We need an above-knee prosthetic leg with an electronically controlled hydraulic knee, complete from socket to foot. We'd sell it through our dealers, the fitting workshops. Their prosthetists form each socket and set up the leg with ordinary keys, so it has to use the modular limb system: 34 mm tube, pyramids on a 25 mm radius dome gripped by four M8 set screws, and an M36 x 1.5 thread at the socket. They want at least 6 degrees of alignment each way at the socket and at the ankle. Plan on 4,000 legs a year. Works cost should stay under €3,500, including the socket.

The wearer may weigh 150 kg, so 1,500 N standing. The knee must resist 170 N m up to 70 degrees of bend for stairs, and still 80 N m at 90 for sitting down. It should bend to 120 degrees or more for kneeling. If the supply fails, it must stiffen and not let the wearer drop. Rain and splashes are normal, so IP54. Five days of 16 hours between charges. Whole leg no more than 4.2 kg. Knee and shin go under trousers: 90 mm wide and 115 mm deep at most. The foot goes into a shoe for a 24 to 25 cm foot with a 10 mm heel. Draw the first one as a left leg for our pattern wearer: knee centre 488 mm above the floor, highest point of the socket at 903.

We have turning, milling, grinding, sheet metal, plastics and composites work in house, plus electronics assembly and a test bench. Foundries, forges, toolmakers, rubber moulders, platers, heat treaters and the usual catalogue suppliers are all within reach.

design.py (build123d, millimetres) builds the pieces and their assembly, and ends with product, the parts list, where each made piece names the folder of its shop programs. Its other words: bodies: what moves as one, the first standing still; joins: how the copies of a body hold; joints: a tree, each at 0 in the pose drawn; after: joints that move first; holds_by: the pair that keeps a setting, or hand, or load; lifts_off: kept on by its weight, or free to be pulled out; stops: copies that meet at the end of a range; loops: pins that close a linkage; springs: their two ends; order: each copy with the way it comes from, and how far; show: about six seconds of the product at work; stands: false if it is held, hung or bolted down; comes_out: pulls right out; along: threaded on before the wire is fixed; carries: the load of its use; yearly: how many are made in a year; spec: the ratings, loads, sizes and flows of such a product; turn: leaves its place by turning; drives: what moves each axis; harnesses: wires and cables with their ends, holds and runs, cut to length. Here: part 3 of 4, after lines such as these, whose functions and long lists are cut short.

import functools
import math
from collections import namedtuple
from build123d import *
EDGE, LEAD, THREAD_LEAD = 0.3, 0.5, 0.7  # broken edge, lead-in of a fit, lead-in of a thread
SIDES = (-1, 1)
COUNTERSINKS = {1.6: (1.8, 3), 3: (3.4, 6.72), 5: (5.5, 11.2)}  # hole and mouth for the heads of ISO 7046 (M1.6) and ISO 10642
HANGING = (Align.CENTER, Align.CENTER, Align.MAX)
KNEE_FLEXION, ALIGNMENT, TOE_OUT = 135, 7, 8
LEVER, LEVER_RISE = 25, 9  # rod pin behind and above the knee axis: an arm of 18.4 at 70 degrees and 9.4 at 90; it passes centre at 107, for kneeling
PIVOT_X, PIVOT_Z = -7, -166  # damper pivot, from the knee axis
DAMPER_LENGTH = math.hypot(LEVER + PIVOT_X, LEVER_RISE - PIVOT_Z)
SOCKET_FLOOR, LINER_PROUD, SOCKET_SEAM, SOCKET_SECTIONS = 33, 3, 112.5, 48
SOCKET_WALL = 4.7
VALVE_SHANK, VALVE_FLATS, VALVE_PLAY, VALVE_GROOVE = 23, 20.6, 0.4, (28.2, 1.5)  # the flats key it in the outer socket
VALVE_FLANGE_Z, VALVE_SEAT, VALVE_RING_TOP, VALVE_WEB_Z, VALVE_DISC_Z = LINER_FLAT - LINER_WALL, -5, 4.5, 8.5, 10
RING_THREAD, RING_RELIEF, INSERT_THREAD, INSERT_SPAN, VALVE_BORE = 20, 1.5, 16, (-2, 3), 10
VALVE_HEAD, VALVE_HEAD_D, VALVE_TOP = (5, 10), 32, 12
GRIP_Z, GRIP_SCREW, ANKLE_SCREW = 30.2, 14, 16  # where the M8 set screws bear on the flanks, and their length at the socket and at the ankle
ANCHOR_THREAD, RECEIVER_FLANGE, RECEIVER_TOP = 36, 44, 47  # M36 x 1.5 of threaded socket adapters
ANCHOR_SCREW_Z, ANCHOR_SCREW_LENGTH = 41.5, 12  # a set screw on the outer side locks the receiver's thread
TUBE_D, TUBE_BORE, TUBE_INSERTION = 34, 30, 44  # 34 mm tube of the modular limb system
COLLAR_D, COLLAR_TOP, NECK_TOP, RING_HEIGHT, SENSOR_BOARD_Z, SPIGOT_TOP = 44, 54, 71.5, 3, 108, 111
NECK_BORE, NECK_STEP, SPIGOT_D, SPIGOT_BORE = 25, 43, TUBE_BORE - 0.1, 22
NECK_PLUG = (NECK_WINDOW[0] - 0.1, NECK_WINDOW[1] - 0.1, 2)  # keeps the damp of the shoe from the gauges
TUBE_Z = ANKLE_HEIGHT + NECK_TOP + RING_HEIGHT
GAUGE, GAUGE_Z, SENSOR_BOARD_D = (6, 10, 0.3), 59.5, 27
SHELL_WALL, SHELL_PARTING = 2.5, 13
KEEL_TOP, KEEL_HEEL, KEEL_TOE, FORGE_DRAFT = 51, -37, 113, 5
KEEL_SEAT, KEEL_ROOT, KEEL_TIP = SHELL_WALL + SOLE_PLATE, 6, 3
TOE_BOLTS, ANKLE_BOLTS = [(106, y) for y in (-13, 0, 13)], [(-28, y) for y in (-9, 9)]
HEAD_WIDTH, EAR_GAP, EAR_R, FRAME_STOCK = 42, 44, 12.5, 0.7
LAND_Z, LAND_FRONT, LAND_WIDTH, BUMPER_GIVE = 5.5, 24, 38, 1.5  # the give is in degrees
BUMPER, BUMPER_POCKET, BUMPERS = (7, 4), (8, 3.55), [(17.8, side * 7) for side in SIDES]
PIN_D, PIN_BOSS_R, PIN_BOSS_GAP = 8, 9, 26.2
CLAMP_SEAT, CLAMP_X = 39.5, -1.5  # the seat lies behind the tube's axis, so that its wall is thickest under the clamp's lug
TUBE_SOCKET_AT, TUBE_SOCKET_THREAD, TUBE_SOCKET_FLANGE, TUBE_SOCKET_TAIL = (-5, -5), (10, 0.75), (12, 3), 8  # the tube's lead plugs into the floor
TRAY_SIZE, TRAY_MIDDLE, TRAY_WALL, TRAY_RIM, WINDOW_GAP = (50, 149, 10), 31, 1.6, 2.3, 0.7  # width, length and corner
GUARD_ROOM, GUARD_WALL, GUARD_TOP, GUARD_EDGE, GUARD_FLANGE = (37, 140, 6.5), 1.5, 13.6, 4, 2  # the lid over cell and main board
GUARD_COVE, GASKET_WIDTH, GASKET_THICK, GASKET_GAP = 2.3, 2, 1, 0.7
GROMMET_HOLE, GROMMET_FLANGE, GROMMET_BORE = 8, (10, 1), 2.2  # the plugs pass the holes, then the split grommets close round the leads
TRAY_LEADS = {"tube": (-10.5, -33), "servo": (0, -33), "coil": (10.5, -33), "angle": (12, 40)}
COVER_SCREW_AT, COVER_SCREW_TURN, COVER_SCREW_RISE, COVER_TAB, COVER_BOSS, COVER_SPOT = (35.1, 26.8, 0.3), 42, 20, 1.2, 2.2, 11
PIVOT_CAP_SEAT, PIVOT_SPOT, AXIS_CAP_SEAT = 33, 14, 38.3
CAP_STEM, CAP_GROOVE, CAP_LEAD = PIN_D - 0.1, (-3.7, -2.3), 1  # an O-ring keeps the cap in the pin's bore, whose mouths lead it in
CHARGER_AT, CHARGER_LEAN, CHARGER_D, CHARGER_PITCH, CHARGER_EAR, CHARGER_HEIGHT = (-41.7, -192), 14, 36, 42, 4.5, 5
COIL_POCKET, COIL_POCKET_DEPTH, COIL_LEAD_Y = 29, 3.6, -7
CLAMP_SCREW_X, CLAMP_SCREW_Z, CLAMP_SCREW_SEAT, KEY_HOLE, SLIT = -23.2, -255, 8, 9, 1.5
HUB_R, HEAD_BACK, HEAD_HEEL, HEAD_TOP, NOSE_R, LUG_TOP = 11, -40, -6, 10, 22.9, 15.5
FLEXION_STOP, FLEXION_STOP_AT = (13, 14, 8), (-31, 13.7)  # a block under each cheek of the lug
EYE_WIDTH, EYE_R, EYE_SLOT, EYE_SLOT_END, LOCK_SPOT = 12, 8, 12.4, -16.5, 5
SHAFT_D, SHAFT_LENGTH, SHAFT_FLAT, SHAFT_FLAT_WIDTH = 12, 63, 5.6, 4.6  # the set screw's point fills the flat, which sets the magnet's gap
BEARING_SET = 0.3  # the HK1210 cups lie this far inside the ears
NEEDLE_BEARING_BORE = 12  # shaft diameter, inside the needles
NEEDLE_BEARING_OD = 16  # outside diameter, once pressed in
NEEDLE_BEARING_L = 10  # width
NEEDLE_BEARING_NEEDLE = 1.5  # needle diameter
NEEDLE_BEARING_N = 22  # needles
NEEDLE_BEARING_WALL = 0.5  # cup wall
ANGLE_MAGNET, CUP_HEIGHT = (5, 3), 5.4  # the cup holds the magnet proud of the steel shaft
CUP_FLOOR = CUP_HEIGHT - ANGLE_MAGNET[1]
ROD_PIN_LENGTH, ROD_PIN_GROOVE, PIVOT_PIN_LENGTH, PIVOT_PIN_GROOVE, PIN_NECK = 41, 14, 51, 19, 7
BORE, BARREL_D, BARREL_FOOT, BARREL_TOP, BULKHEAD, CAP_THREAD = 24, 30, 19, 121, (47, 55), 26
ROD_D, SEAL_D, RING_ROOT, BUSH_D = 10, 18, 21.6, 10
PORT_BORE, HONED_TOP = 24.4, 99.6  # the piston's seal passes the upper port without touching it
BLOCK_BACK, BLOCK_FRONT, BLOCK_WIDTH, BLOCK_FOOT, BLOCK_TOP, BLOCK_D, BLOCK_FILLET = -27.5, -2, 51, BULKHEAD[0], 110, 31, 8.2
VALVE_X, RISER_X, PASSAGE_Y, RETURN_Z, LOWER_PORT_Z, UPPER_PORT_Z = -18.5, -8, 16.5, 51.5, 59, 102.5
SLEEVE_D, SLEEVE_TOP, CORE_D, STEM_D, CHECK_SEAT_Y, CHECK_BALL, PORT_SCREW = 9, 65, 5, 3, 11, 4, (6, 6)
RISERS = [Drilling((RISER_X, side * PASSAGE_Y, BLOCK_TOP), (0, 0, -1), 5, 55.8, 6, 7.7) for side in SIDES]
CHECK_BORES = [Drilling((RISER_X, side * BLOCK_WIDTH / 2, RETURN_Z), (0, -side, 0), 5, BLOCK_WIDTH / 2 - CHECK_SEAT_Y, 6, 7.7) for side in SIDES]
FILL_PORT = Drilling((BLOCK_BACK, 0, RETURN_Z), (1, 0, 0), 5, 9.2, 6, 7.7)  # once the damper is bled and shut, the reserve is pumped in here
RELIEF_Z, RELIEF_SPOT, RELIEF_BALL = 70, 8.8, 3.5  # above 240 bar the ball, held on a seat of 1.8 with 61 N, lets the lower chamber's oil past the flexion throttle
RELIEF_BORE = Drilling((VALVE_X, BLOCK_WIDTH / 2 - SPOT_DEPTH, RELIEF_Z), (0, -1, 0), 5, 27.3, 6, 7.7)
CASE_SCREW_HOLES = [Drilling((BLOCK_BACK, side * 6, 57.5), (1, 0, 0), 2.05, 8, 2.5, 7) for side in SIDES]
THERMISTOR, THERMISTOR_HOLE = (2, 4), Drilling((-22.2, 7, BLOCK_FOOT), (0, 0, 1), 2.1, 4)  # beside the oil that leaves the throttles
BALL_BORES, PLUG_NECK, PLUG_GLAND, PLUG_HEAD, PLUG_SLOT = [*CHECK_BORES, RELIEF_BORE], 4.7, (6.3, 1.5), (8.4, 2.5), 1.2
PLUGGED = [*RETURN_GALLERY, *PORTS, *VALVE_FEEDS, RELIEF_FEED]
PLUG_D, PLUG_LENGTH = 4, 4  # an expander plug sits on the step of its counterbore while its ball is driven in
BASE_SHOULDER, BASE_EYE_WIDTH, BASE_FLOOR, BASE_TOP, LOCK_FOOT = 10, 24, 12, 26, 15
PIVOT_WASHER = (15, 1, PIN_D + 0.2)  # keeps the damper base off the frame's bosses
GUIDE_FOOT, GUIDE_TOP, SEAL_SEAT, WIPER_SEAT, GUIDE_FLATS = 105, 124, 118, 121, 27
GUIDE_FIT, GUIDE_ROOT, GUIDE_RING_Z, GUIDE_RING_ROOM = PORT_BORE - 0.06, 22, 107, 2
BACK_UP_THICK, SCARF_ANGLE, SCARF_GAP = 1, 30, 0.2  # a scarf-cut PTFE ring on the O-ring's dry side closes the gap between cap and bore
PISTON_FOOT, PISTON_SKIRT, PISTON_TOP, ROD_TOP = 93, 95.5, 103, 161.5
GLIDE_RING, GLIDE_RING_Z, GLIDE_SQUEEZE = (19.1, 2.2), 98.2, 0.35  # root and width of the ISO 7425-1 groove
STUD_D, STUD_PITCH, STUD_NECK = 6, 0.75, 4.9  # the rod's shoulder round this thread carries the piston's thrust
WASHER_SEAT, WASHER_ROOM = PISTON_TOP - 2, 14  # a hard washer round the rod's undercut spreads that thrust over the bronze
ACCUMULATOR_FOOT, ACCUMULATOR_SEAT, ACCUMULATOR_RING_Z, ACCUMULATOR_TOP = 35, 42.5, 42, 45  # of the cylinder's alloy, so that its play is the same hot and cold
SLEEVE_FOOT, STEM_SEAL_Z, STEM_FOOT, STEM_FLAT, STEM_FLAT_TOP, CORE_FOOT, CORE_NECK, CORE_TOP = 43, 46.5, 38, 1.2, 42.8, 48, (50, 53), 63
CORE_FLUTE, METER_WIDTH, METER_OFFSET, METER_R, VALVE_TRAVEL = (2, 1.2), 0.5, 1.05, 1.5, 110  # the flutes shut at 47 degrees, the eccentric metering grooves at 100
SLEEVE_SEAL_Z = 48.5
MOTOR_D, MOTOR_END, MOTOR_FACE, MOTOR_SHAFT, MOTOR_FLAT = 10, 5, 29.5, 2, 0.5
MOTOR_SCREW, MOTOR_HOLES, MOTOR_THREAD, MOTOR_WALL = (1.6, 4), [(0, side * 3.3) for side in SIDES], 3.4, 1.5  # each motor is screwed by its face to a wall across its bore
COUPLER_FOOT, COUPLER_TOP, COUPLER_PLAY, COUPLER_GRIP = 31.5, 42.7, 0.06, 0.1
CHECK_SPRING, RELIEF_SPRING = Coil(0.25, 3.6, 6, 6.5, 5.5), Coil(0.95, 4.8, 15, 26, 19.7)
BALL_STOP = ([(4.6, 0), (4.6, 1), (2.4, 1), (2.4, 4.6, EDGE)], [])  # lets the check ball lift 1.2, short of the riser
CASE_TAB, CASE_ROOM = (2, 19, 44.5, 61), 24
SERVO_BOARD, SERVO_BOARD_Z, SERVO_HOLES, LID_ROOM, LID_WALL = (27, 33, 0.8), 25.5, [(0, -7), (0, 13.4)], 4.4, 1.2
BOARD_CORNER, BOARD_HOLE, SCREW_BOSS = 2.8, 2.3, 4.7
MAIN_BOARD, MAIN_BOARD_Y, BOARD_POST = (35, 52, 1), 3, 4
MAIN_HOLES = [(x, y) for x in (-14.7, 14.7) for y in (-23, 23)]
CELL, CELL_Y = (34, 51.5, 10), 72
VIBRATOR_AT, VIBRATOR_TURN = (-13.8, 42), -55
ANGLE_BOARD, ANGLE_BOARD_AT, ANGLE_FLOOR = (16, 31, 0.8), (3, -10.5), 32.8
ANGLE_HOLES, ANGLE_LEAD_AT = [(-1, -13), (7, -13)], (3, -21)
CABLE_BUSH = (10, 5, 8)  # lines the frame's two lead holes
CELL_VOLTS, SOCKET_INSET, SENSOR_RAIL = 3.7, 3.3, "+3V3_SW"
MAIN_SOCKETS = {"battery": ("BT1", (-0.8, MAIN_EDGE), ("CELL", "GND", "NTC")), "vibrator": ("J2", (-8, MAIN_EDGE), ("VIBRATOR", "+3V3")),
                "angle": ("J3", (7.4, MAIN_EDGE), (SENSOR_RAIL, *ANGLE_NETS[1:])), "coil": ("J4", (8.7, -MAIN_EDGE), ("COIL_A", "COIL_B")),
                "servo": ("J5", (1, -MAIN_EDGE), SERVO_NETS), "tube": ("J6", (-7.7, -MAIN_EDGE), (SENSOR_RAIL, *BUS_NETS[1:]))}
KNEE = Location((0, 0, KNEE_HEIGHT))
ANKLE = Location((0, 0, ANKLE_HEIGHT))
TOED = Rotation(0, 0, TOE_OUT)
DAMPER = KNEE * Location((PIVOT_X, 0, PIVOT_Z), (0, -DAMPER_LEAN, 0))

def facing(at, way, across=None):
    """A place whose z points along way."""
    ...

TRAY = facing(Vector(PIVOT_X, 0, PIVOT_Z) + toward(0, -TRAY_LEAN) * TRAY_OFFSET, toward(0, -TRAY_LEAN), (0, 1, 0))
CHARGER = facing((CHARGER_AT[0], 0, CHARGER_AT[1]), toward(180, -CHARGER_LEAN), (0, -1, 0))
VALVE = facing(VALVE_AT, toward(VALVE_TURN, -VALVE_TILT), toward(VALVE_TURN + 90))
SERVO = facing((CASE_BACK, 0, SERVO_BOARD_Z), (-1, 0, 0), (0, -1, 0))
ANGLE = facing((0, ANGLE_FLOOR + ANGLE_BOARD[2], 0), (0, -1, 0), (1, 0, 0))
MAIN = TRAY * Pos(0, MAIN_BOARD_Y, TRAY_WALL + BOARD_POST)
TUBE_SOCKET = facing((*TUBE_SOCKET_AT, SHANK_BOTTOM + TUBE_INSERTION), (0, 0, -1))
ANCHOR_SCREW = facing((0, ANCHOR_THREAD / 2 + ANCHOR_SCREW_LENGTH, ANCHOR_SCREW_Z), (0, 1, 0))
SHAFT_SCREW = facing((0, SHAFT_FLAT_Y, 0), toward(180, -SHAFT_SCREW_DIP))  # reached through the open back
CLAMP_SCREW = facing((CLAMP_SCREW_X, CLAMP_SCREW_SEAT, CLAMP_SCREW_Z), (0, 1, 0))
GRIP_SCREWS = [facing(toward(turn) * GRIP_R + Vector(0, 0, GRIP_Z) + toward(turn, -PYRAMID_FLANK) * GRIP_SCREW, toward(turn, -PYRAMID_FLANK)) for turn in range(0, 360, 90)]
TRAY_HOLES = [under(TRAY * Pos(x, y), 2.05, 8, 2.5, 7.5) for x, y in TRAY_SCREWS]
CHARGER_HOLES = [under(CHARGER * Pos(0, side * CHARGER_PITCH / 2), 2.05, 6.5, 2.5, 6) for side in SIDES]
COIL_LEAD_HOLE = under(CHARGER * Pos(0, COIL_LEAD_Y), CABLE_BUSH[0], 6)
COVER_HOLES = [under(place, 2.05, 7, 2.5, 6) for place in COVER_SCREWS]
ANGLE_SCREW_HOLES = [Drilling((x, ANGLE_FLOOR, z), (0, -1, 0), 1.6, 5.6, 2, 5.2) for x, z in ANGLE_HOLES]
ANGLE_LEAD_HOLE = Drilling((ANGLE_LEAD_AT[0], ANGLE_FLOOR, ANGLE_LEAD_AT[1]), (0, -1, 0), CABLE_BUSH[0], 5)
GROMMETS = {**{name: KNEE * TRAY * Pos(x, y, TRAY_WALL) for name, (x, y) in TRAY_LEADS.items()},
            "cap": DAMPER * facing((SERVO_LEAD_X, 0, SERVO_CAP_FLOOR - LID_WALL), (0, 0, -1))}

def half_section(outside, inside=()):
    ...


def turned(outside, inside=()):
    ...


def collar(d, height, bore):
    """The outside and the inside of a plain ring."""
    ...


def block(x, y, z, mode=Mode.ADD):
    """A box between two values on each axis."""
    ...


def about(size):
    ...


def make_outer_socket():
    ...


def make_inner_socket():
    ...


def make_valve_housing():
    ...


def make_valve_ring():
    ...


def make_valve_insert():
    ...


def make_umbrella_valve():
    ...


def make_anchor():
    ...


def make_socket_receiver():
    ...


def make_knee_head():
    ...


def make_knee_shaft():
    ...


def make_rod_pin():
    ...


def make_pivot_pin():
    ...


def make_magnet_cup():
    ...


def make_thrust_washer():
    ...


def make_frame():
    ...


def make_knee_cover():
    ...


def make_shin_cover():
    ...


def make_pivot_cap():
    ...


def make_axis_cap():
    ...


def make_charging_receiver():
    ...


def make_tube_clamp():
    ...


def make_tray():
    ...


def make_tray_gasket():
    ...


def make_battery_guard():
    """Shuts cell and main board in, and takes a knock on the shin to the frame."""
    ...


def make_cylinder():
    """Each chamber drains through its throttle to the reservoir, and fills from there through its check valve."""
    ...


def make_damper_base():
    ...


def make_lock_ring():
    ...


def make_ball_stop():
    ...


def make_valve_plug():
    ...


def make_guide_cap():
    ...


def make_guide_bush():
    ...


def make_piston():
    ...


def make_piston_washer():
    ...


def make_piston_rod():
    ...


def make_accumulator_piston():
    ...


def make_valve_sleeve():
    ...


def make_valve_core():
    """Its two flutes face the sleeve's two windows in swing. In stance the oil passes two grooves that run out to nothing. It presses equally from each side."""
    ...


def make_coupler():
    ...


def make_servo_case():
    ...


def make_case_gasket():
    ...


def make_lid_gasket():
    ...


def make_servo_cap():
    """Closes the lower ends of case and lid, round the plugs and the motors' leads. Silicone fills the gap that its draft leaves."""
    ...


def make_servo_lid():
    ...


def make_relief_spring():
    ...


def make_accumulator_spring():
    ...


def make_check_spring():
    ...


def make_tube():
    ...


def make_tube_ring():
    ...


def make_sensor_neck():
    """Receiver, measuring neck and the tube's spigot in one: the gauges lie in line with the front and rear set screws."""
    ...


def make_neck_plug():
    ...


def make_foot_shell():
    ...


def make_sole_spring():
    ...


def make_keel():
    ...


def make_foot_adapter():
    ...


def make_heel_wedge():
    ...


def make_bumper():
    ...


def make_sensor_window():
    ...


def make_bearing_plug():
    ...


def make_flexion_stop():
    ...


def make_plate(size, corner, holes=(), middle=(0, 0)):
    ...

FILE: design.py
def make_main_board():
    return make_plate(MAIN_BOARD, BOARD_CORNER, MAIN_HOLES)


def make_servo_board():
    return make_plate(SERVO_BOARD, BOARD_CORNER, SERVO_HOLES)


def make_angle_board():
    return make_plate(ANGLE_BOARD, BOARD_CORNER, ANGLE_HOLES, ANGLE_BOARD_AT)


def make_sensor_board():
    return turned([(SENSOR_BOARD_D, 0), (SENSOR_BOARD_D, 1)])


# ---------------------------------------------------------------- Bought parts

def key_socket(z, across, depth):
    with BuildPart() as socket:
        with BuildSketch(Plane.XY.offset(z)):
            RegularPolygon(across / 2, 6, major_radius=False)
        extrude(amount=-depth)
    return socket.part


def make_set_screw(d, length):
    with BuildPart() as screw:
        revolve(half_section([(d, -length, min(0.12 * d, 0.6)), (d, 0)]), Axis.Z)
        add(key_socket(0, d / 2, 0.39 * length), mode=Mode.SUBTRACT)
    return screw.part


def make_fill_valve():
    with BuildPart() as valve:
        add(make_set_screw(*PORT_SCREW))
        Cylinder(0.8, 4, align=HANGING, mode=Mode.SUBTRACT)  # down to its ball
    return valve.part


def make_screw(d, length, head, key):
    """head: its outline from the shank up."""
    with BuildPart() as screw:
        revolve(half_section([(d, -length, min(0.12 * d, 0.6)), *head]), Axis.Z)
        add(key_socket(head[-1][1], key, 0.35 * d), mode=Mode.SUBTRACT)
    return screw.part


def make_cap_screw(d, length):
    return make_screw(d, length, [(d, 0), (1.7 * d, 0), (1.7 * d, d, 0.4)], 0.8 * d)


def make_button_screw(d, length):
    across, high, key = {2.5: (4.7, 1.4, 1.5), 4: (7.6, 2.2, 2.5), 6: (10.5, 3.3, 4)}[d]
    return make_screw(d, length, [(d, 0), (across, 0), (across, 0.15 * high), (0.85 * across, 0.5 * high), (0.47 * across, high)], key)


def make_pan_screw(d, length):
    return make_screw(d, length, [(d, 0), (d + 2, 0), (d + 2, 0.8 * d, 0.7)], 1.5)


def make_countersunk_screw(d, length):
    return make_screw(d, length, [(d, -0.62 * d), (2.24 * d, 0)], {2.5: 1.5, 3: 2, 5: 3}[d])


def make_motor_screw():
    d, length = MOTOR_SCREW
    head = COUNTERSINKS[d][1]
    return make_screw(d, length, [(d, (d - head) / 2), (head, 0)], 1)


def make_nut(d, across, high):
    with BuildPart() as nut:
        with BuildSketch():
            RegularPolygon(across / 2, 6, major_radius=False)
            Circle(d / 2, mode=Mode.SUBTRACT)
        extrude(amount=high)
    return nut.part


def make_grommet():
    wide, high = GROMMET_FLANGE
    return turned([(GROMMET_HOLE + 0.2, -3, LEAD), (GROMMET_HOLE + 0.2, 0), (wide, 0), (wide, high, EDGE)], [(GROMMET_BORE, -3, 0.8), (GROMMET_BORE, high, 0.8)])


def make_tube_socket():
    across, high = TUBE_SOCKET_FLANGE
    with BuildPart() as socket:
        add(key_socket(high, across, high))
        revolve(half_section([(TUBE_SOCKET_THREAD[0], -TUBE_SOCKET_TAIL, LEAD), (TUBE_SOCKET_THREAD[0], 0)]), Axis.Z)
        add(Pos(0, 0, high - 7) * turned(*collar(8, 7, 5.4)), mode=Mode.SUBTRACT)  # the room for the plug of IEC 61076-2-104
    return socket.part


def make_o_ring(bore, cord):
    with BuildPart() as ring:
        Torus((bore + cord) / 2, cord / 2)
    return ring.part


def make_back_up_ring():
    with BuildPart() as ring:
        revolve(half_section(*collar(PORT_BORE, BACK_UP_THICK, GUIDE_ROOT)), Axis.Z)
        with Locations((GUIDE_ROOT / 2, 0, BACK_UP_THICK / 2)):
            Box(6, 6, SCARF_GAP, rotation=(SCARF_ANGLE, 0, 0), mode=Mode.SUBTRACT)
    return ring.part


def make_ball(d):
    with BuildPart() as ball:
        Sphere(d / 2)
    return ball.part


def make_disc(d, height, bore=0):
    return turned([(d, 0, 0.15), (d, height, 0.15)], [(bore, 0), (bore, height)])


def make_needle_bearing_cup():
    with BuildPart() as cup:
        Cylinder(NEEDLE_BEARING_OD / 2, NEEDLE_BEARING_L)
        fillet(cup.edges().filter_by(GeomType.CIRCLE), 0.8 * NEEDLE_BEARING_WALL)  # drawn and rolled over
        Cylinder(NEEDLE_BEARING_OD / 2 - NEEDLE_BEARING_WALL, NEEDLE_BEARING_L - 2 * NEEDLE_BEARING_WALL, mode=Mode.SUBTRACT)
        Cylinder(NEEDLE_BEARING_BORE / 2 + 0.2 * NEEDLE_BEARING_NEEDLE, NEEDLE_BEARING_L, mode=Mode.SUBTRACT)  # the lips keep the cage in
    return Pos(0, 0, NEEDLE_BEARING_L / 2) * cup.part


def make_needle_bearing_needles():
    middle, room = (NEEDLE_BEARING_BORE + NEEDLE_BEARING_NEEDLE) / 2, NEEDLE_BEARING_L - 2 * NEEDLE_BEARING_WALL
    with BuildPart() as needles:
        Cylinder(middle + 0.25 * NEEDLE_BEARING_NEEDLE, room - 0.2)  # the cage
        Cylinder(middle - 0.2 * NEEDLE_BEARING_NEEDLE, room, mode=Mode.SUBTRACT)
        with PolarLocations(middle, NEEDLE_BEARING_N):
            Cylinder(NEEDLE_BEARING_NEEDLE / 2 - 0.01, room - 0.4 * NEEDLE_BEARING_NEEDLE - 0.6)
    return Pos(0, 0, NEEDLE_BEARING_L / 2) * needles.part


def make_rod_seal():
    return turned([(SEAL_D - 0.5, 0), (SEAL_D - 0.4, 2), (SEAL_D, 4.1), (SEAL_D - 1, 5), (15.6, 5), (14, 2.8)],
                  [(ROD_D + 0.5, 0), (ROD_D + 0.4, 2), (ROD_D - 0.04, 4.1), (ROD_D + 1, 5), (12.4, 5), (13.8, 2.8)])


def make_wiper():
    return turned([(14, 0, 0.2), (14, 3), (11, 3.5)], [(ROD_D + 0.6, 0), (ROD_D + 0.6, 2), (ROD_D - 0.04, 3.5)])


def make_gearmotor():
    """Motor, seam and planetary head, with two threads in its face."""
    with BuildPart() as motor:
        revolve(half_section([(MOTOR_D, MOTOR_END, LEAD), (MOTOR_D, 17.8), (MOTOR_D - 0.4, 18), (MOTOR_D, 18.2), (MOTOR_D, MOTOR_FACE, EDGE)],
                             [(0, MOTOR_FACE - 4), (MOTOR_SHAFT + 0.04, MOTOR_FACE - 4), (MOTOR_SHAFT + 0.04, MOTOR_FACE)]), Axis.Z)
        with Locations(*[(x, y, MOTOR_FACE) for x, y in MOTOR_HOLES]):
            Cylinder(MOTOR_SCREW[0] / 2, MOTOR_THREAD, align=HANGING, mode=Mode.SUBTRACT)
    return motor.part


def make_gearmotor_shaft():
    with BuildPart() as shaft:
        revolve(half_section([(MOTOR_SHAFT - 0.02, MOTOR_FACE - 3.9), (MOTOR_SHAFT - 0.02, STEM_FOOT - 0.4, 0.2)]), Axis.Z)
        block((-MOTOR_FLAT, -2), about(4), (MOTOR_FACE + MOTOR_WALL, STEM_FOOT), Mode.SUBTRACT)
    return shaft.part


def make_cell():
    wide, long, thick = CELL
    with BuildPart() as cell:
        block(about(wide), (4.5 - long / 2, long / 2), (0, thick))
        fillet(cell.edges().filter_by(Axis.Y), 3)
        block(about(wide - 1.5), (-long / 2, 4.5 - long / 2), (3.2, 6.8))  # protection board and thermistor under tape
    return cell.part


def make_strain_gauge():
    with BuildPart() as gauge:
        Cylinder(NECK_BORE / 2, GAUGE[1])
        Cylinder(NECK_BORE / 2 - GAUGE[2], GAUGE[1], mode=Mode.SUBTRACT)
        block((-NECK_BORE, 0), about(GAUGE[0]), about(2 * GAUGE[1]), Mode.INTERSECT)
    return gauge.part


# ---------------------------------------------------------------- Assembly

def sideways(x, y, z):
    """A place whose z points away from the middle plane."""
    return facing((x, y, z), (0, math.copysign(1, y), 0), (0, 0, 1))


def mouth(hole, proud=0):
    """A place over a hole, z pointing out of it."""
    return facing(hole.at, -Vector(hole.along)) * Pos(0, 0, proud)


VALVES = [DAMPER * Pos(VALVE_X, side * PASSAGE_Y) for side in SIDES]  # flexion, extension
BALL_Y, RELIEF_BALL_DEPTH = CHECK_SEAT_Y + 0.72, RELIEF_BORE.depth - 0.55  # the balls on their drilled seats
FLIP = Rotation(180, 0, 0)

if __name__ == "__main__":
    grip_screw, pin_screw, port_screw = (make_set_screw(*size) for size in ((8, GRIP_SCREW), (4, 5), PORT_SCREW))
    small_screw, board_screw, lid_screw, ear_screw = make_button_screw(2.5, 6), make_pan_screw(2.2, 6.5), make_pan_screw(2.2, 13), make_pan_screw(2, 4)
    toe_bolt, ankle_bolt, receiver_screw = (make_countersunk_screw(*size) for size in ((3, 10), (5, 12), (2.5, 10)))
    toe_nut, guard_screw, grommet, flexion_stop, ball_stop = make_nut(3, 5.5, 2.4), make_button_screw(2.5, 10), make_grommet(), make_flexion_stop(), make_ball_stop()
    sleeve_ring, stem_ring, dust_ring = make_o_ring(7, 1), make_o_ring(3, 1.2), make_o_ring(19, 1.2)
    cup, needles, washer, bush = make_needle_bearing_cup(), make_needle_bearing_needles(), make_thrust_washer(), make_disc(BUSH_D, EYE_WIDTH, PIN_D)
    sleeve, core, coupler, ring_magnet = make_valve_sleeve(), make_valve_core(), make_coupler(), make_disc(8, 2.5, 5.05)
    motor, motor_shaft, ball, check_spring, plug = make_gearmotor(), make_gearmotor_shaft(), make_ball(CHECK_BALL), make_check_spring(), make_disc(PLUG_D, PLUG_LENGTH)
    axis_cap, pivot_cap, gauge = make_axis_cap(), make_pivot_cap(), make_strain_gauge()
    pivot_washer, cable_bush, cap_ring = make_disc(*PIVOT_WASHER), make_disc(*CABLE_BUSH), make_o_ring(6, 1)
    ankle_screw, bumper, motor_screw, valve_plug, plug_ring = make_set_screw(8, ANKLE_SCREW), make_bumper(), make_motor_screw(), make_valve_plug(), make_o_ring(4.5, 1)
    assembly = Compound(children=[
        TOED * make_foot_shell(),  # Foot shell-1
        TOED * Pos(0, 0, SHELL_WALL) * make_sole_spring(),  # Sole spring-1
        TOED * make_keel(),  # Keel-1
        TOED * make_heel_wedge(),  # Heel wedge-1
        *[TOED * Pos(x, y, SHELL_WALL) * FLIP * toe_bolt for x, y in TOE_BOLTS],  # Toe bolt
        *[TOED * Pos(x, y, KEEL_SEAT + KEEL_TIP) * toe_nut for x, y in TOE_BOLTS],  # Toe nut
        TOED * ANKLE * make_foot_adapter(),  # Foot adapter-1
        *[TOED * Pos(x, y, KEEL_TOP - KEEL_ROOT) * FLIP * ankle_bolt for x, y in ANKLE_BOLTS],  # Ankle bolt
        *[TOED * ANKLE * place * Pos(0, 0, ANKLE_SCREW - GRIP_SCREW) * ankle_screw for place in GRIP_SCREWS],  # Ankle screw
        TOED * ANKLE * make_sensor_neck(),  # Sensor neck-1
        TOED * ANKLE * Pos(0, 0, NECK_STEP - NECK_PLUG[2]) * make_neck_plug(),  # Neck plug-1
        *[TOED * ANKLE * Location((0, 0, GAUGE_Z), (0, 0, turn)) * gauge for turn in (0, 180)],  # Strain gauge
        TOED * ANKLE * Pos(0, 0, SENSOR_BOARD_Z) * make_sensor_board(),  # Sensor board-1
        ANKLE * Pos(0, 0, NECK_TOP) * make_tube_ring(),  # Tube ring-1
        Location((0, 0, TUBE_Z)) * make_tube(),  # Tube-1

        KNEE * Pos(CLAMP_X, 0) * make_tube_clamp(),  # Tube clamp-1
        KNEE * Pos(CLAMP_X, 0) * CLAMP_SCREW * make_cap_screw(5, 20),  # Clamp screw-1
        KNEE * make_frame(),  # Frame-1
        *[KNEE * sideways(0, side * (EAR_GAP / 2 + BEARING_SET), 0) * cup for side in SIDES],  # Needle bearing cup
        *[KNEE * sideways(0, side * (EAR_GAP / 2 + BEARING_SET), 0) * needles for side in SIDES],  # Needle bearing needles
        *[KNEE * sideways(0, side * HEAD_WIDTH / 2, 0) * washer for side in SIDES],  # Thrust washer
        *[KNEE * sideways(0, side * (HEAD_WIDTH + EAR_GAP) / 4, 0) * dust_ring for side in SIDES],  # Bearing seal
        *[KNEE * Pos(x, y, LAND_Z - BUMPER_POCKET[1]) * bumper for x, y in BUMPERS],  # Extension bumper
        *[KNEE * Pos(FLEXION_STOP_AT[0], side * FLEXION_STOP_AT[1], HEAD_HEEL) * FLIP * flexion_stop for side in SIDES],  # Flexion stop
        KNEE * sideways(0, -EAR_GAP / 2 - BEARING_SET - NEEDLE_BEARING_L, 0) * make_bearing_plug(),  # Bearing plug-1
        KNEE * sideways(0, EAR_GAP / 2 + BEARING_SET + NEEDLE_BEARING_L, 0) * make_sensor_window(),  # Sensor window-1
        KNEE * TUBE_SOCKET * make_tube_socket(),  # Tube socket-1
        *[KNEE * mouth(hole, -CABLE_BUSH[1]) * cable_bush for hole in (ANGLE_LEAD_HOLE, COIL_LEAD_HOLE)],  # Cable bush
        KNEE * make_knee_head(),  # Knee head-1
        KNEE * facing((0, 0, 0), (0, 1, 0), SHAFT_SCREW.z_axis.direction) * make_knee_shaft(),  # Knee shaft-1
        KNEE * sideways(0, SHAFT_LENGTH / 2 - 5, 0) * make_magnet_cup(),  # Magnet cup-1
        KNEE * sideways(0, SHAFT_LENGTH / 2 - 5 + CUP_FLOOR, 0) * make_disc(*ANGLE_MAGNET),  # Angle magnet-1
        KNEE * SHAFT_SCREW * Pos(0, 0, SHAFT_FLAT + 5) * make_set_screw(5, 5),  # Shaft screw-1
        KNEE * sideways(-LEVER, 0, LEVER_RISE) * make_rod_pin(),  # Rod pin-1
        KNEE * facing((-LEVER - PIN_NECK / 2 - 5, ROD_PIN_GROOVE, LEVER_RISE), (-1, 0, 0)) * pin_screw,  # Pin screw-1
        KNEE * sideways(PIVOT_X, 0, PIVOT_Z) * make_pivot_pin(),  # Pivot pin-1
        KNEE * facing((PIVOT_X + PIN_NECK / 2 + 5, PIVOT_PIN_GROOVE, PIVOT_Z), (1, 0, 0)) * pin_screw,  # Pin screw-2
        DAMPER * make_cylinder(),  # Cylinder-1
        DAMPER * make_damper_base(),  # Damper base-1
        *[DAMPER * sideways(0, side * BASE_EYE_WIDTH / 2, 0) * Pos(0, 0, -EYE_WIDTH) * bush for side in SIDES],  # Pin bush
        DAMPER * sideways(0, 0, DAMPER_LENGTH) * Pos(0, 0, -EYE_WIDTH / 2) * bush,  # Pin bush-3
        *[DAMPER * sideways(0, side * BASE_EYE_WIDTH / 2, 0) * pivot_washer for side in SIDES],  # Pivot washer
        DAMPER * make_accumulator_piston(),  # Accumulator piston-1
        DAMPER * Pos(0, 0, BASE_FLOOR) * make_accumulator_spring(),  # Accumulator spring-1
        DAMPER * make_lock_ring(),  # Lock ring-1
        DAMPER * make_piston(),  # Piston-1
        DAMPER * make_piston_washer(),  # Piston washer-1
        DAMPER * make_piston_rod(),  # Piston rod-1
        DAMPER * make_guide_cap(),  # Guide cap-1
        DAMPER * Pos(0, 0, GUIDE_FOOT) * make_guide_bush(),  # Guide bush-1
        DAMPER * Pos(0, 0, SEAL_SEAT) * FLIP * make_rod_seal(),  # Rod seal-1
        DAMPER * Pos(0, 0, WIPER_SEAT) * make_wiper(),  # Wiper-1
        DAMPER * Pos(0, 0, ACCUMULATOR_RING_Z) * make_o_ring(21, 1.5),  # Bore seal-1
        DAMPER * Pos(0, 0, GUIDE_RING_Z) * make_o_ring(22, 1.5),  # Guide seal-1
        DAMPER * Pos(0, 0, GUIDE_RING_Z + GUIDE_RING_ROOM / 2) * make_back_up_ring(),  # Back-up ring-1
        DAMPER * Pos(0, 0, GLIDE_RING_Z - 1) * make_disc(BORE, 2, GLIDE_RING[0] - 2 * GLIDE_SQUEEZE),  # Piston seal-1
        *[DAMPER * Pos(RISER_X, side * BALL_Y, RETURN_Z) * ball for side in SIDES],  # Check ball
        DAMPER * mouth(RELIEF_BORE, -RELIEF_BALL_DEPTH) * make_ball(RELIEF_BALL),  # Relief ball-1
        *[DAMPER * mouth(hole, -PORT_SCREW[1] - BALL_STOP[0][1][1] - CHECK_SPRING.fitted_length) * check_spring for hole in CHECK_BORES],  # Check spring
        *[DAMPER * mouth(hole, -PORT_SCREW[1]) * FLIP * ball_stop for hole in CHECK_BORES],  # Ball stop
        DAMPER * mouth(RELIEF_BORE, -PORT_SCREW[1] - RELIEF_SPRING.fitted_length) * make_relief_spring(),  # Relief spring-1
        *[DAMPER * mouth(hole) * valve_plug for hole in BALL_BORES],  # Valve plug
        *[DAMPER * mouth(hole, -PLUG_GLAND[1] / 2) * plug_ring for hole in BALL_BORES],  # Plug seal
        *[DAMPER * mouth(hole) * port_screw for hole in RISERS],  # Port screw
        DAMPER * Pos(THERMISTOR_HOLE.at) * make_disc(*THERMISTOR),  # Oil thermistor-1
        DAMPER * mouth(FILL_PORT) * make_fill_valve(),  # Fill valve-1
        *[DAMPER * mouth(hole, -PLUG_LENGTH) * plug for hole in PLUGGED],  # Sealing plug
        *[place * sleeve for place in VALVES],  # Valve sleeve
        *[place * Pos(0, 0, SLEEVE_SEAL_Z) * sleeve_ring for place in VALVES],  # Sleeve seal
        *[place * Pos(0, 0, STEM_SEAL_Z + 0.6) * stem_ring for place in VALVES],  # Stem seal
        *[place * core for place in VALVES],  # Valve core
        *[place * coupler for place in VALVES],  # Coupler
        *[place * Pos(0, 0, COUPLER_FOOT) * ring_magnet for place in VALVES],  # Valve magnet
        *[place * Pos(x, y, MOTOR_FACE + MOTOR_WALL) * motor_screw for place in VALVES for x, y in MOTOR_HOLES],  # Motor screw
        *[place * motor for place in VALVES],  # Gearmotor
        *[place * motor_shaft for place in VALVES],  # Gearmotor shaft
        DAMPER * make_servo_case(),  # Servo case-1
        DAMPER * Pos(0, 0, BLOCK_FOOT - GASKET_THICK) * make_case_gasket(),  # Case gasket-1
        DAMPER * SERVO * make_lid_gasket(),  # Lid gasket-1
        DAMPER * SERVO * make_servo_board(),  # Servo board-1
        DAMPER * SERVO * make_servo_lid(),  # Servo lid-1
        DAMPER * make_servo_cap(),  # Servo cap-1
        *[DAMPER * SERVO * Pos(x, y, LID_ROOM + LID_WALL) * lid_screw for x, y in SERVO_HOLES],  # Lid screw
        *[DAMPER * mouth(hole, CASE_TAB[0]) * small_screw for hole in CASE_SCREW_HOLES],  # Button screw
        *[KNEE * mouth(hole, COVER_TAB) * small_screw for hole in COVER_HOLES],  # Button screw
        KNEE * TRAY * make_tray(),  # Electronics tray-1
        KNEE * TRAY * Pos(0, 0, TRAY_WALL) * make_tray_gasket(),  # Tray gasket-1
        KNEE * TRAY * make_battery_guard(),  # Battery guard-1
        *[KNEE * mouth(hole, TRAY_RIM + GUARD_FLANGE) * guard_screw for hole in TRAY_HOLES],  # Guard screw
        *[place * grommet for place in GROMMETS.values()],  # Grommet
        KNEE * MAIN * make_main_board(),  # Main board-1
        *[KNEE * MAIN * Pos(x, y, MAIN_BOARD[2]) * board_screw for x, y in MAIN_HOLES],  # Board screw
        KNEE * TRAY * Pos(0, CELL_Y, TRAY_WALL) * make_cell(),  # Battery-1
        KNEE * TRAY * Pos(*VIBRATOR_AT, TRAY_WALL) * make_disc(8, 3),  # Vibration motor-1
        KNEE * ANGLE * make_angle_board(),  # Angle board-1
        *[KNEE * mouth(hole, ANGLE_BOARD[2]) * ear_screw for hole in ANGLE_SCREW_HOLES],  # Angle board screw
        KNEE * CHARGER * make_charging_receiver(),  # Charging receiver-1
        KNEE * CHARGER * Pos(0, 0, COIL_POCKET_DEPTH - 1.2) * make_disc(28, 1.2, 8),  # Charging coil-1
        KNEE * CHARGER * Pos(0, 0, COIL_POCKET_DEPTH - 3) * make_disc(6, 3),  # Charger magnet-1
        *[KNEE * mouth(hole, CHARGER_HEIGHT) * receiver_screw for hole in CHARGER_HOLES],  # Receiver screw
        KNEE * make_knee_cover(),  # Knee cover-1
        KNEE * make_shin_cover(),  # Shin cover-1
        *[KNEE * sideways(0, side * AXIS_CAP_SEAT, 0) * axis_cap for side in SIDES],  # Axis cap
        *[KNEE * sideways(PIVOT_X, side * PIVOT_CAP_SEAT, PIVOT_Z) * pivot_cap for side in SIDES],  # Pivot cap
        *[KNEE * sideways(PIVOT_X, side * (PIVOT_CAP_SEAT + sum(CAP_GROOVE) / 2), PIVOT_Z) * cap_ring for side in SIDES],  # Cap ring
        KNEE * make_socket_receiver(),  # Socket receiver-1
        *[KNEE * place * grip_screw for place in GRIP_SCREWS],  # Alignment screw
        KNEE * make_anchor(),  # Anchor-1
        KNEE * ANCHOR_SCREW * make_set_screw(5, ANCHOR_SCREW_LENGTH),  # Anchor screw-1
        KNEE * make_outer_socket(),  # Outer socket-1
        KNEE * make_inner_socket(),  # Inner socket-1
        KNEE * VALVE * make_valve_housing(),  # Suction valve housing-1
        KNEE * VALVE * Pos(0, 0, VALVE_FLANGE_Z - VALVE_GROOVE[1] / 2) * make_o_ring(VALVE_SHANK, 2),  # Housing seal-1
        KNEE * VALVE * make_valve_ring(),  # Suction valve ring-1
        KNEE * VALVE * Pos(0, 0, VALVE_SEAT + 0.6) * make_o_ring(11, 1.5),  # Insert seal-1
        KNEE * VALVE * make_valve_insert(),  # Suction valve insert-1
        KNEE * VALVE * make_umbrella_valve(),  # Umbrella valve-1
    ])


# ---------------------------------------------------------------- Product

def thread(d, pitch, z0, z1, male=False, at=(0, 0)):
    return {"male": male, "d": d, "pitch": pitch, "from": [*at, z0], "to": [*at, z1]}


def made(name, material, finish, *threads, **more):
    return {name: {"folder": name.lower().replace(" ", "_"), "material": material, "finish": finish, **({"threads": list(threads)} if threads else {}), **more}}


def bought(name, sold_as, material=None, finish=None, grams=None, threads=None, **more):
    return {name: {key: value for key, value in (("bought", sold_as), ("material", material), ("finish", finish), ("grams", grams), ("threads", threads), *more.items()) if value}}


def copies(name, *numbers):
    return [f"{name}-{n}" for n in numbers]


def spot(place, x=0, y=0, z=0):
    return [round(v, 3) for v in (place * Pos(x, y, z)).position]


def way(place, x=0, y=0, z=0):
    return [round(v, 6) for v in (place * Pos(x, y, z)).position - place.position]


def put(names, source=None, travel=30, **more):
    return {"put": [names] if isinstance(names, str) else names, **({"from": list(source), "travel": travel} if source else {}), **more}


def both_sides(name, travel=30, first=1):
    return [put(f"{name}-{first + k}", (0, side, 0), travel) for k, side in enumerate(SIDES)]


def group(name, *steps):
    return {"group": name, "steps": list(steps)}


def bent(knee, seconds, flexion, extension):
    """A move of the show. The accumulator takes the oil that the rod displaces."""
    pin = Vector(-LEVER, 0, LEVER_RISE).rotate(Axis.Y, -knee)
    stroke = DAMPER_LENGTH - (pin - Vector(PIVOT_X, 0, PIVOT_Z)).length
    return {"move": {**AS_FITTED, "knee": knee, "accumulator": round(stroke * (ROD_D / BORE) ** 2, 1), "flexion valve": flexion, "extension valve": extension},
            "seconds": seconds}


def main_socket(name, **more):
    return {"board": "Main board-1", "ref": MAIN_SOCKETS[name][0], "keyed": "each lead reaches only its own socket", **more}


def leads(copy, place, at, out, row, pitch=1.2):
    return {"on": copy, "by": "lead", "at": spot(place, *at), "out": way(place, *out), "row": way(place, *row), "pitch": pitch}


def gripped(name):
    """A lead's hold in its grommet, which closes round it once its plug has passed the hole."""
    grommet = f"Grommet-{list(GROMMETS).index(name) + 1}"
    return {"by": grommet, "after": grommet, "at": spot(GROMMETS[name], z=-1), "along": way(GROMMETS[name], z=-1)}


def switched(nets):
    """The nets of a sensor's lead, whose supply the main board switches."""
    return f"{SENSOR_RAIL}>{nets[0]}", *nets[1:]


def harness(name, after, first, second, run, nets, size, amps, **holds):
    """Pin to pin from the first end to the second. The first two wires carry the current."""
    wires = [[net, f"a.{pin}", f"b.{pin}", f"{size} {colour}", amps if pin < 3 else 0.005]
             for pin, (net, colour) in enumerate(zip(nets, ("red", "black", "yellow", "white", "blue")), 1)]
    return {"name": name, "after": after, "ends": {"a": first, "b": second}, "holds": holds, "runs": [["a", *run, "b"]], "wires": wires}


UP, DOWN, FRONT, BACK, INNER, OUTER = (0, 0, 1), (0, 0, -1), (1, 0, 0), (-1, 0, 0), (0, -1, 0), (0, 1, 0)
ROD_UP, ROD_DOWN, ROD_BACK = way(DAMPER, z=1), way(DAMPER, z=-1), way(DAMPER, x=-1)
SET_SCREWS = dict(enumerate([(body, dome * place) for body, dome in (("pylon", TOED * ANKLE), ("socket", KNEE)) for place in GRIP_SCREWS], 1))
PYRAMID_RANGE, BACKED_OFF = {move: [-ALIGNMENT, ALIGNMENT] for move in ("tilt", "lean", "turn")}, 3.5 * 360
AS_FITTED = {**{f"ankle alignment.{move}": 0 for move in PYRAMID_RANGE}, "tube setting.slide": 0, "tube setting.turn": 0}
ACCUMULATOR_RANGE = [ACCUMULATOR_TOP - BULKHEAD[0], ACCUMULATOR_FOOT - BASE_TOP]
OIL_BAR = 240  # set by the relief valve: brakes 200 N m at 70 degrees, 150 at 80 and 100 at 90
GUARD_SCREWS, OIL_PLUGS = (copies(name, *range(1, len(holes) + 1)) for name, holes in (("Guard screw", TRAY_HOLES), ("Sealing plug", PLUGGED)))
ON_TRAY, FINE_WIRE = KNEE * TRAY, "AWG30 silicone"
ALLOY, ACETAL = "aluminium 7075-T6", "acetal (POM)"
TITANIUM, HARD_STAINLESS, LEAF_STEEL = "titanium grade 2", "stainless steel 420", "alloy steel 42CrMo4"

product = {
    "name": "Above-knee prosthetic leg with a microprocessor hydraulic knee",
    "yearly": 4000,  # knee, tube and foot are series products; only the two sockets are formed for each wearer
    "pieces": {
        **made("Outer socket", "PP", "#2b2b30 plastic"),
        **made("Inner socket", "LDPE", "#f2dc1e plastic"),
        **made("Suction valve housing", ACETAL, "white plastic", thread(RING_THREAD, 1, RING_RELIEF, VALVE_HEAD[0], True), thread(INSERT_THREAD, 1, VALVE_SEAT + 2, VALVE_HEAD[0])),
        **made("Suction valve ring", ACETAL, "white plastic", thread(RING_THREAD, 1, 0, VALVE_RING_TOP)),
        **made("Suction valve insert", ACETAL, "white plastic", thread(INSERT_THREAD, 1, *INSERT_SPAN, True)),
        **made("Anchor", "aluminium A356", "aluminium", thread(ANCHOR_THREAD, 1.5, SOCKET_FLOOR + SOCKET_WALL, RECEIVER_TOP)),  # in temper T6
        **made("Socket receiver", HARD_STAINLESS, "polished stainless steel", thread(ANCHOR_THREAD, 1.5, 36, RECEIVER_TOP, True)),
        **made("Knee head", HARD_STAINLESS, "stainless steel"),
        **made("Knee shaft", "bearing steel 100Cr6", "bright steel"),
        **made("Magnet cup", "PA6", "white plastic"),
        **made("Thrust washer", ACETAL, "white plastic"),
        **made("Rod pin", "stainless steel 420", "stainless steel"),
        **made("Pivot pin", "stainless steel 420", "stainless steel"),
        **made("Frame", "aluminium A356", "#1f1e22 paint"),  # the foundry delivers it in temper T6
        **made("Tube clamp", ALLOY, "#1f1e22 paint"),
        **made("Knee cover", "ASA", "#37353c paint"),
        **made("Shin cover", "ASA", "#5c6265 paint"),
        **made("Axis cap", "ABS", "#1c1c1e plastic"),
        **made("Pivot cap", ACETAL, "#6c7070 plastic"),
        **made("Charging receiver", "ASA", "black plastic"),
        **made("Electronics tray", "PA6-GF30", "black plastic"),
        **made("Extension bumper", "rubber NBR", "black rubber"),
        **made("Flexion stop", "rubber NBR", "black rubber"),
        **made("Bearing plug", "rubber NBR", "black rubber"),
        **made("Cylinder", ALLOY, "aluminium", thread(CAP_THREAD, 1, BARREL_FOOT, 26.5), thread(CAP_THREAD, 1, 113.5, BARREL_TOP)),
        **made("Damper base", ALLOY, "black anodised aluminium", thread(CAP_THREAD, 1, 14.5, BASE_TOP, True)),
        **made("Guide cap", ALLOY, "black anodised aluminium", thread(CAP_THREAD, 1, 114, 119, True)),
        **made("Guide bush", "phosphor bronze", "bronze"),
        **made("Piston", "phosphor bronze", "bronze", thread(STUD_D, STUD_PITCH, PISTON_FOOT, WASHER_SEAT)),
        **made("Piston washer", "bearing steel 100Cr6", "bright steel"),  # hardened
        **made("Piston rod", "alloy steel 42CrMo4", "chrome", thread(STUD_D, STUD_PITCH, PISTON_FOOT, PISTON_TOP - 2, True)),
        **made("Lock ring", ALLOY, "black anodised aluminium", thread(CAP_THREAD, 1, LOCK_FOOT, BARREL_FOOT)),
        **made("Accumulator piston", ALLOY, "grey anodised aluminium"),
        **made("Valve sleeve", HARD_STAINLESS, "stainless steel"),
        **made("Valve core", "stainless steel 420", "stainless steel"),
        **made("Coupler", "PA6", "white plastic"),
        **made("Relief spring", "spring steel", "spring steel"),
        **made("Accumulator spring", "spring steel", "zinc steel"),
        **made("Check spring", "stainless steel 304", "stainless steel"),
        **made("Servo case", "PBT-GF30", "black plastic"),
        **made("Servo lid", "PBT-GF30", "black plastic"),
        **made("Tube", ALLOY, "polished aluminium"),
        **made("Tube ring", "ABS", "black plastic"),
        **made("Sensor neck", TITANIUM, "titanium"),
        **made("Neck plug", "rubber NBR", "black rubber"),
        **made("Foot adapter", HARD_STAINLESS, "stainless steel"),
        **made("Keel", "spring steel", "black paint"),
        **made("Sole spring", LEAF_STEEL, "black paint"),
        **made("Heel wedge", "rubber NR", "black rubber"),
        **made("Foot shell", "rubber", "#e9cfb6 rubber"),
        **made("Main board", "FR4", "green"),  # all four are lacquered against damp, and the angle board is potted in its pocket
        **made("Servo board", "FR4", "green"),
        **made("Angle board", "FR4", "green"),
        **made("Sensor board", "FR4", "green"),
        **made("Battery guard", "PA6-GF30", "black plastic"),
        **made("Tray gasket", "foam", "black foam"),  # closed cells
        **made("Servo cap", "PBT-GF30", "black plastic"),
        **made("Ball stop", "brass C360", "brass"),
        **made("Valve plug", "stainless steel 303", "stainless steel", thread(PORT_SCREW[0], 1, -PORT_SCREW[1], -PLUG_GLAND[1], True)),
        **made("Sensor window", "PET", "clear"),
        **made("Case gasket", "foam", "black foam"),
        **made("Lid gasket", "foam", "black foam"),
        **bought("Alignment screw", "ISO4026 M8x14", finish="blackened steel"),
        **bought("Ankle screw", "ISO4026 M8x16", finish="blackened steel"),
        **bought("Shaft screw", "ISO4026 M5x5"),
        **bought("Pin screw", "ISO4026 M4x5"),
        **bought("Port screw", "taper screw plug DIN 906 M6 x 1, precoated with sealant", "steel", "zinc steel", 1.1,
                 [thread(PORT_SCREW[0], 1, 0, -PORT_SCREW[1], True)]),  # its 1:16 taper is drawn parallel
        **bought("Fill valve", "taper screw plug M6 x 1 with a ball check valve, precoated with sealant", "steel", "zinc steel", 1,
                 [thread(PORT_SCREW[0], 1, 0, -PORT_SCREW[1], True)]),
        **bought("Motor screw", "countersunk screw ISO 14581 M1.6 x 4", "stainless steel 304", "stainless steel", 0.07,
                 [thread(MOTOR_SCREW[0], 0.35, -0.7, -MOTOR_SCREW[1], True)]),
        **bought("Clamp screw", "ISO4762 M5x20"),
        **bought("Anchor screw", "ISO4026 M5x12", finish="blackened steel"),
        **bought("Toe bolt", "ISO10642 M3x10"),
        **bought("Toe nut", "ISO4032 M3"),
        **bought("Ankle bolt", "ISO10642 M5x12"),
        **bought("Guard screw", "ISO7380 M2.5x10", finish="blackened steel"),
        **bought("Button screw", "ISO7380 M2.5x6", finish="blackened steel"),
        **bought("Receiver screw", "ISO10642 M2.5x10"),
        **bought("Angle board screw", "ISO7045 M2x4"),
        **bought("Board screw", "TAPPING 2.2x6.5"),
        **bought("Lid screw", "TAPPING 2.2x13"),
        **bought("Bore seal", "ORING 21x1.5", "rubber NBR"),
        **bought("Guide seal", "ORING 22x1.5", "rubber NBR"),
        **bought("Back-up ring", "back-up ring 22 x 24.4 x 1, PTFE, scarf-cut, for an O-ring 22 x 1.5", "PTFE", "white plastic", 0.19,
                 flexible=True),  # springs open at its cut to pass the cap's land
        **bought("Piston seal", "double-acting piston seal 24 x 19.1 x 2, PTFE glide ring on an NBR energiser, 400 bar", "rubber NBR and PTFE", "#6b5138 plastic", 0.6),
        **bought("Grommet", "split cable grommet for an 8 mm hole", "silicone", "black rubber", 0.25),
        **bought("Sleeve seal", "ORING 7x1", "rubber NBR"),
        **bought("Plug seal", "ORING 4.5x1", "rubber NBR"),
        **bought("Stem seal", "ORING 3x1.2", "rubber NBR"),
        **bought("Bearing seal", "ORING 19x1.2", "rubber NBR"),
        **bought("Cap ring", "ORING 6x1", "rubber NBR"),
        **bought("Housing seal", "ORING 23x2"),
        **bought("Insert seal", "ORING 11x1.5"),
        **bought("Check ball", "BALL 4"),
        **bought("Relief ball", "BALL 3.5"),
        **bought("Angle magnet", "MAGNET 5x3"),  # N42, magnetised across
        **bought("Charger magnet", "MAGNET 6x3"),
        **bought("Valve magnet", "ring magnet 8 x 5 x 2.5, magnetised across, neodymium", "neodymium", "nickel", 0.6),
        **bought("Needle bearing cup", "drawn cup needle bearing HK1210, 12 x 16 x 10", "case-hardened sheet steel", "bright steel", 2.53),
        **bought("Needle bearing needles", "drawn cup needle bearing HK1210, 12 x 16 x 10", "bearing steel 100Cr6 needles in a steel cage", "bright steel", 2.07),
        **bought("Cable bush", "grommet sleeve 8 x 10 x 5", "silicone", "black rubber", 0.16),
        **bought("Pivot washer", "polymer thrust washer 8 x 15 x 1", ACETAL, "white plastic", 0.17),
        **bought("Pin bush", "wrapped composite bush 8 x 10 x 12", "mild steel strip with sintered bronze and PTFE lining", "tin-plated steel", 2.54),
        **bought("Rod seal", "hydraulic rod seal 10 x 18 x 5, polyurethane u-cup, 400 bar", "polyurethane 93 shore a", "blue", 0.84),
        **bought("Wiper", "rod wiper 10 x 14 x 3, NBR in a steel case", "rubber NBR", "black rubber", 0.6),
        **bought("Sealing plug", "expander sealing plug 4 x 4 for drilled holes, 350 bar", "stainless steel 303", "stainless steel", 0.35),
        **bought("Gearmotor", "planetary gear motor 10 mm, 3 V 0.5 W, 64:1, 150 rpm, 0.03 N m", "steel", "bright steel", 11,
                 [thread(MOTOR_SCREW[0], 0.35, MOTOR_FACE, MOTOR_FACE - MOTOR_THREAD, at=hole) for hole in MOTOR_HOLES]),
        **bought("Gearmotor shaft", "planetary gear motor 10 mm, 3 V 0.5 W, 64:1, 150 rpm, 0.03 N m", "steel", "bright steel", 0.3),
        **bought("Battery", "prismatic lithium-ion cell 103450, 3.7 V, 2000 mAh, with protection board and thermistor", "hard can in a shrink sleeve", "blue plastic", 40),
        **bought("Vibration motor", "coin vibration motor 8 x 3, 3 V 0.2 W, self-adhesive", "steel", "bright steel", 0.8),
        **bought("Charging coil", "inductive receiver coil 28 mm, 12 uH, on ferrite sheet", "copper", "copper", 3),
        **bought("Strain gauge", "foil strain gauge, full bridge, 1 kohm, with leads", "polyimide", "orange plastic", 0.05),
        **bought("Oil thermistor", "NTC thermistor probe 2 x 4, 100 kohm, with leads", "epoxy", "black plastic", 0.1),
        **bought("Tube socket", "circular connector M8 snap-in, 4 pins, sealed panel socket with leads, 30 V, 3 A", "brass, nickel plated", "nickel", 5,
                 [thread(*TUBE_SOCKET_THREAD, 0, -TUBE_SOCKET_TAIL, True)]),
        **bought("Umbrella valve", "umbrella check valve 14 mm", "silicone", "white silicone", 0.2),
    },
    # The damper is full of hydraulic oil, and the foot's springs wear a cloth sock: neither is drawn
    "bodies": {
        "foot": ["Foot shell-1", "Sole spring-1", "Keel-1", "Heel wedge-1", *copies("Toe bolt", 1, 2, 3), *copies("Toe nut", 1, 2, 3), "Foot adapter-1",
                 *copies("Ankle bolt", 1, 2)],
        "pylon": ["Sensor neck-1", "Neck plug-1", *copies("Strain gauge", 1, 2), "Sensor board-1", "Tube ring-1", "Tube-1"],

        "shank": ["Frame-1", "Tube clamp-1", "Clamp screw-1", "Tube socket-1", "Pivot pin-1", "Pin screw-2", "Electronics tray-1", "Main board-1", "Battery-1",
                  "Vibration motor-1", "Angle board-1", "Charging receiver-1", "Charging coil-1", "Charger magnet-1", "Knee cover-1", "Shin cover-1",
                  "Bearing plug-1", "Tray gasket-1", "Battery guard-1", *GUARD_SCREWS, *copies("Grommet", 1, 2, 3, 4), *copies("Button screw", 3, 4),
                  *copies("Board screw", 1, 2, 3, 4), *copies("Extension bumper", 1, 2), "Sensor window-1",
                  *[f"{name}-{n}" for n in (1, 2) for name in ("Needle bearing cup", "Thrust washer", "Bearing seal", "Angle board screw",
                                                               "Receiver screw", "Axis cap", "Pivot cap", "Cap ring", "Cable bush")]],
        "head": ["Knee head-1", "Knee shaft-1", "Magnet cup-1", "Angle magnet-1", *copies("Flexion stop", 1, 2), "Shaft screw-1", "Rod pin-1", "Pin screw-1",
                 *copies("Needle bearing needles", 1, 2)],
        "socket": ["Socket receiver-1", "Anchor-1", "Anchor screw-1", "Outer socket-1", "Inner socket-1", "Suction valve housing-1", "Housing seal-1",
                   "Suction valve ring-1", "Insert seal-1", "Suction valve insert-1", "Umbrella valve-1"],
        **{f"set screw {n}": [screw] for n, screw in enumerate(copies("Ankle screw", 1, 2, 3, 4) + copies("Alignment screw", 1, 2, 3, 4), 1)},
        "damper": ["Cylinder-1", "Damper base-1", "Lock ring-1", *copies("Pin bush", 1, 2), *copies("Pivot washer", 1, 2),
                   "Accumulator spring-1", "Relief spring-1", "Fill valve-1", "Guide cap-1", "Guide bush-1", "Rod seal-1", "Wiper-1", "Guide seal-1", "Back-up ring-1",
                   *copies("Check ball", 1, 2), "Relief ball-1", *copies("Check spring", 1, 2), *copies("Ball stop", 1, 2), *copies("Port screw", 1, 2),
                   *copies("Valve plug", 1, 2, 3), *copies("Plug seal", 1, 2, 3), "Oil thermistor-1", "Case gasket-1", "Lid gasket-1",
                   *OIL_PLUGS, *copies("Valve sleeve", 1, 2), *copies("Sleeve seal", 1, 2), *copies("Stem seal", 1, 2), *copies("Gearmotor", 1, 2),
                   *copies("Motor screw", 1, 2, 3, 4),
                   "Servo case-1", "Servo board-1", "Servo lid-1", "Servo cap-1", "Grommet-5", *copies("Lid screw", 1, 2), *copies("Button screw", 1, 2)],
        "rod": ["Piston rod-1", "Piston-1", "Piston washer-1", "Piston seal-1", "Pin bush-3"],
        "accumulator": ["Accumulator piston-1", "Bore seal-1"],
        "flexion core": ["Valve core-1", "Coupler-1", "Valve magnet-1", "Gearmotor shaft-1"],
        "extension core": ["Valve core-2", "Coupler-2", "Valve magnet-2", "Gearmotor shaft-2"],
    },
    # Threadlocker secures every set screw, the bolts of foot and motors, the piston and the guide cap: not listed
    # The flow bench finds each valve's shut point, and the servo board stores its magnet's reading there.
    "joins": [
        ["Sole spring-1", "Foot shell-1", "snap"], ["Heel wedge-1", "Sole spring-1", "glue"],
        ["Sensor board-1", "Sensor neck-1", "glue"], ["Tube-1", "Sensor neck-1", "glue"], ["Neck plug-1", "Sensor neck-1", "glue"],
        ["Tube clamp-1", "Frame-1", "clamp"], ["Sensor window-1", "Frame-1", "glue"], ["Shin cover-1", "Frame-1", "snap"],
        ["Bearing plug-1", "Frame-1", "glue"], ["Magnet cup-1", "Knee shaft-1", "glue"], ["Angle magnet-1", "Magnet cup-1", "glue"],
        ["Guide bush-1", "Guide cap-1", "press"], ["Wiper-1", "Guide cap-1", "press"], ["Pin bush-3", "Piston rod-1", "press"],
        ["Battery-1", "Electronics tray-1", "glue"], ["Vibration motor-1", "Electronics tray-1", "glue"],
        ["Charging coil-1", "Charging receiver-1", "glue"], ["Charger magnet-1", "Charging receiver-1", "glue"],
        ["Servo cap-1", "Servo case-1", "glue"], ["Servo cap-1", "Servo lid-1", "glue"], ["Oil thermistor-1", "Cylinder-1", "glue"],
        ["Umbrella valve-1", "Suction valve insert-1", "snap"],
        *[[f"Grommet-{n}", wall, "press"] for n, wall in enumerate(["Electronics tray-1"] * len(TRAY_LEADS) + ["Servo cap-1"], 1)],
        *[[plug, "Cylinder-1", "press"] for plug in OIL_PLUGS],
        *[[f"{piece}-{n}", other.format(n), how] for n in (1, 2) for piece, other, how in (
            ("Strain gauge", "Sensor neck-1", "glue"), ("Needle bearing cup", "Frame-1", "press"), ("Flexion stop", "Knee head-1", "glue"),
            ("Axis cap", "Knee cover-1", "glue"), ("Cap ring", "Frame-1", "press"), ("Cable bush", "Frame-1", "glue"), ("Pin bush", "Damper base-1", "press"),
            ("Valve sleeve", "Cylinder-1", "press"), ("Valve magnet", "Coupler-{}", "glue"), ("Coupler", "Valve core-{}", "press"), ("Extension bumper", "Frame-1", "glue"))],
    ],
    "joints": [
        # With its four set screws backed off, a receiver only sits on its dome.
        {"name": "ankle alignment", "type": "ball", "on": "foot", "moves": "pylon", "at": spot(ANKLE), "axis": UP, "range": PYRAMID_RANGE,
         "after": {f"set screw {n}": BACKED_OFF for n in (1, 2, 3, 4)}, "lifts_off": True, "holds_by": ["Ankle screw-1", "Foot adapter-1"]},
        {"name": "tube setting", "type": "turn-slide", "on": "pylon", "moves": "shank", "at": spot(KNEE, z=CLAMP_SCREW_Z), "axis": UP,
         "range": {"slide": [0, TUBE_INSERTION], "turn": [-180, 180]}, "comes_out": True, "holds_by": ["Frame-1", "Tube-1"]},
        {"name": "knee", "type": "hinge", "on": "shank", "moves": "head", "at": spot(KNEE), "axis": INNER, "range": [0, KNEE_FLEXION], "holds_by": "load"},
        {"name": "socket alignment", "type": "ball", "on": "head", "moves": "socket", "at": spot(KNEE), "axis": UP, "range": PYRAMID_RANGE,
         "after": {f"set screw {n}": BACKED_OFF for n in (5, 6, 7, 8)}, "lifts_off": True, "holds_by": ["Alignment screw-1", "Knee head-1"]},
        *[{"name": f"set screw {n}", "type": "screw", "pitch": 1.25, "on": body, "moves": f"set screw {n}", "at": spot(place), "axis": way(place, z=1),
           "range": [0, BACKED_OFF]} for n, (body, place) in SET_SCREWS.items()],
        {"name": "damper pivot", "type": "hinge", "on": "shank", "moves": "damper", "at": spot(DAMPER), "axis": OUTER},
        {"name": "piston", "type": "slide", "on": "damper", "moves": "rod", "at": spot(DAMPER, z=GUIDE_FOOT), "axis": ROD_DOWN},
        {"name": "accumulator", "type": "slide", "on": "damper", "moves": "accumulator", "at": spot(DAMPER, z=ACCUMULATOR_SEAT), "axis": ROD_DOWN,
         "range": ACCUMULATOR_RANGE, "holds_by": "load"},
        {"name": "flexion valve", "type": "hinge", "on": "damper", "moves": "flexion core", "at": spot(VALVES[0], z=LOWER_PORT_Z), "axis": ROD_UP, "range": [0, VALVE_TRAVEL]},
        {"name": "extension valve", "type": "hinge", "on": "damper", "moves": "extension core", "at": spot(VALVES[1], z=LOWER_PORT_Z), "axis": ROD_UP, "range": [0, VALVE_TRAVEL]},
    ],
    "loops": [{"between": ["rod", "head"], "at": spot(KNEE, x=-LEVER, z=LEVER_RISE), "axis": OUTER}],
    "stops": [
        {"joint": "knee", "at": 0, "between": ["Knee head-1", "Extension bumper-1"]},
        {"joint": "knee", "at": KNEE_FLEXION, "between": ["Flexion stop-1", "Frame-1"]},
        {"joint": "accumulator", "at": ACCUMULATOR_RANGE[0], "between": ["Accumulator piston-1", "Cylinder-1"]},
        {"joint": "accumulator", "at": ACCUMULATOR_RANGE[1], "between": ["Accumulator piston-1", "Damper base-1"]},
    ],
    "springs": [
        {"copy": "Accumulator spring-1", "from": ["damper", spot(DAMPER, z=BASE_FLOOR)], "to": ["accumulator", spot(DAMPER, z=ACCUMULATOR_SEAT)]},
    ],
    # The wearer swings the knee and the oil brakes it: only the two throttles are driven.
    "drives": [{"joint": joint, "by": [f"Gearmotor-{n}", f"Gearmotor shaft-{n}"], "rated": 0.03, "peak": 0.06, "speed": 900}
               for n, joint in ((1, "flexion valve"), (2, "extension valve"))],
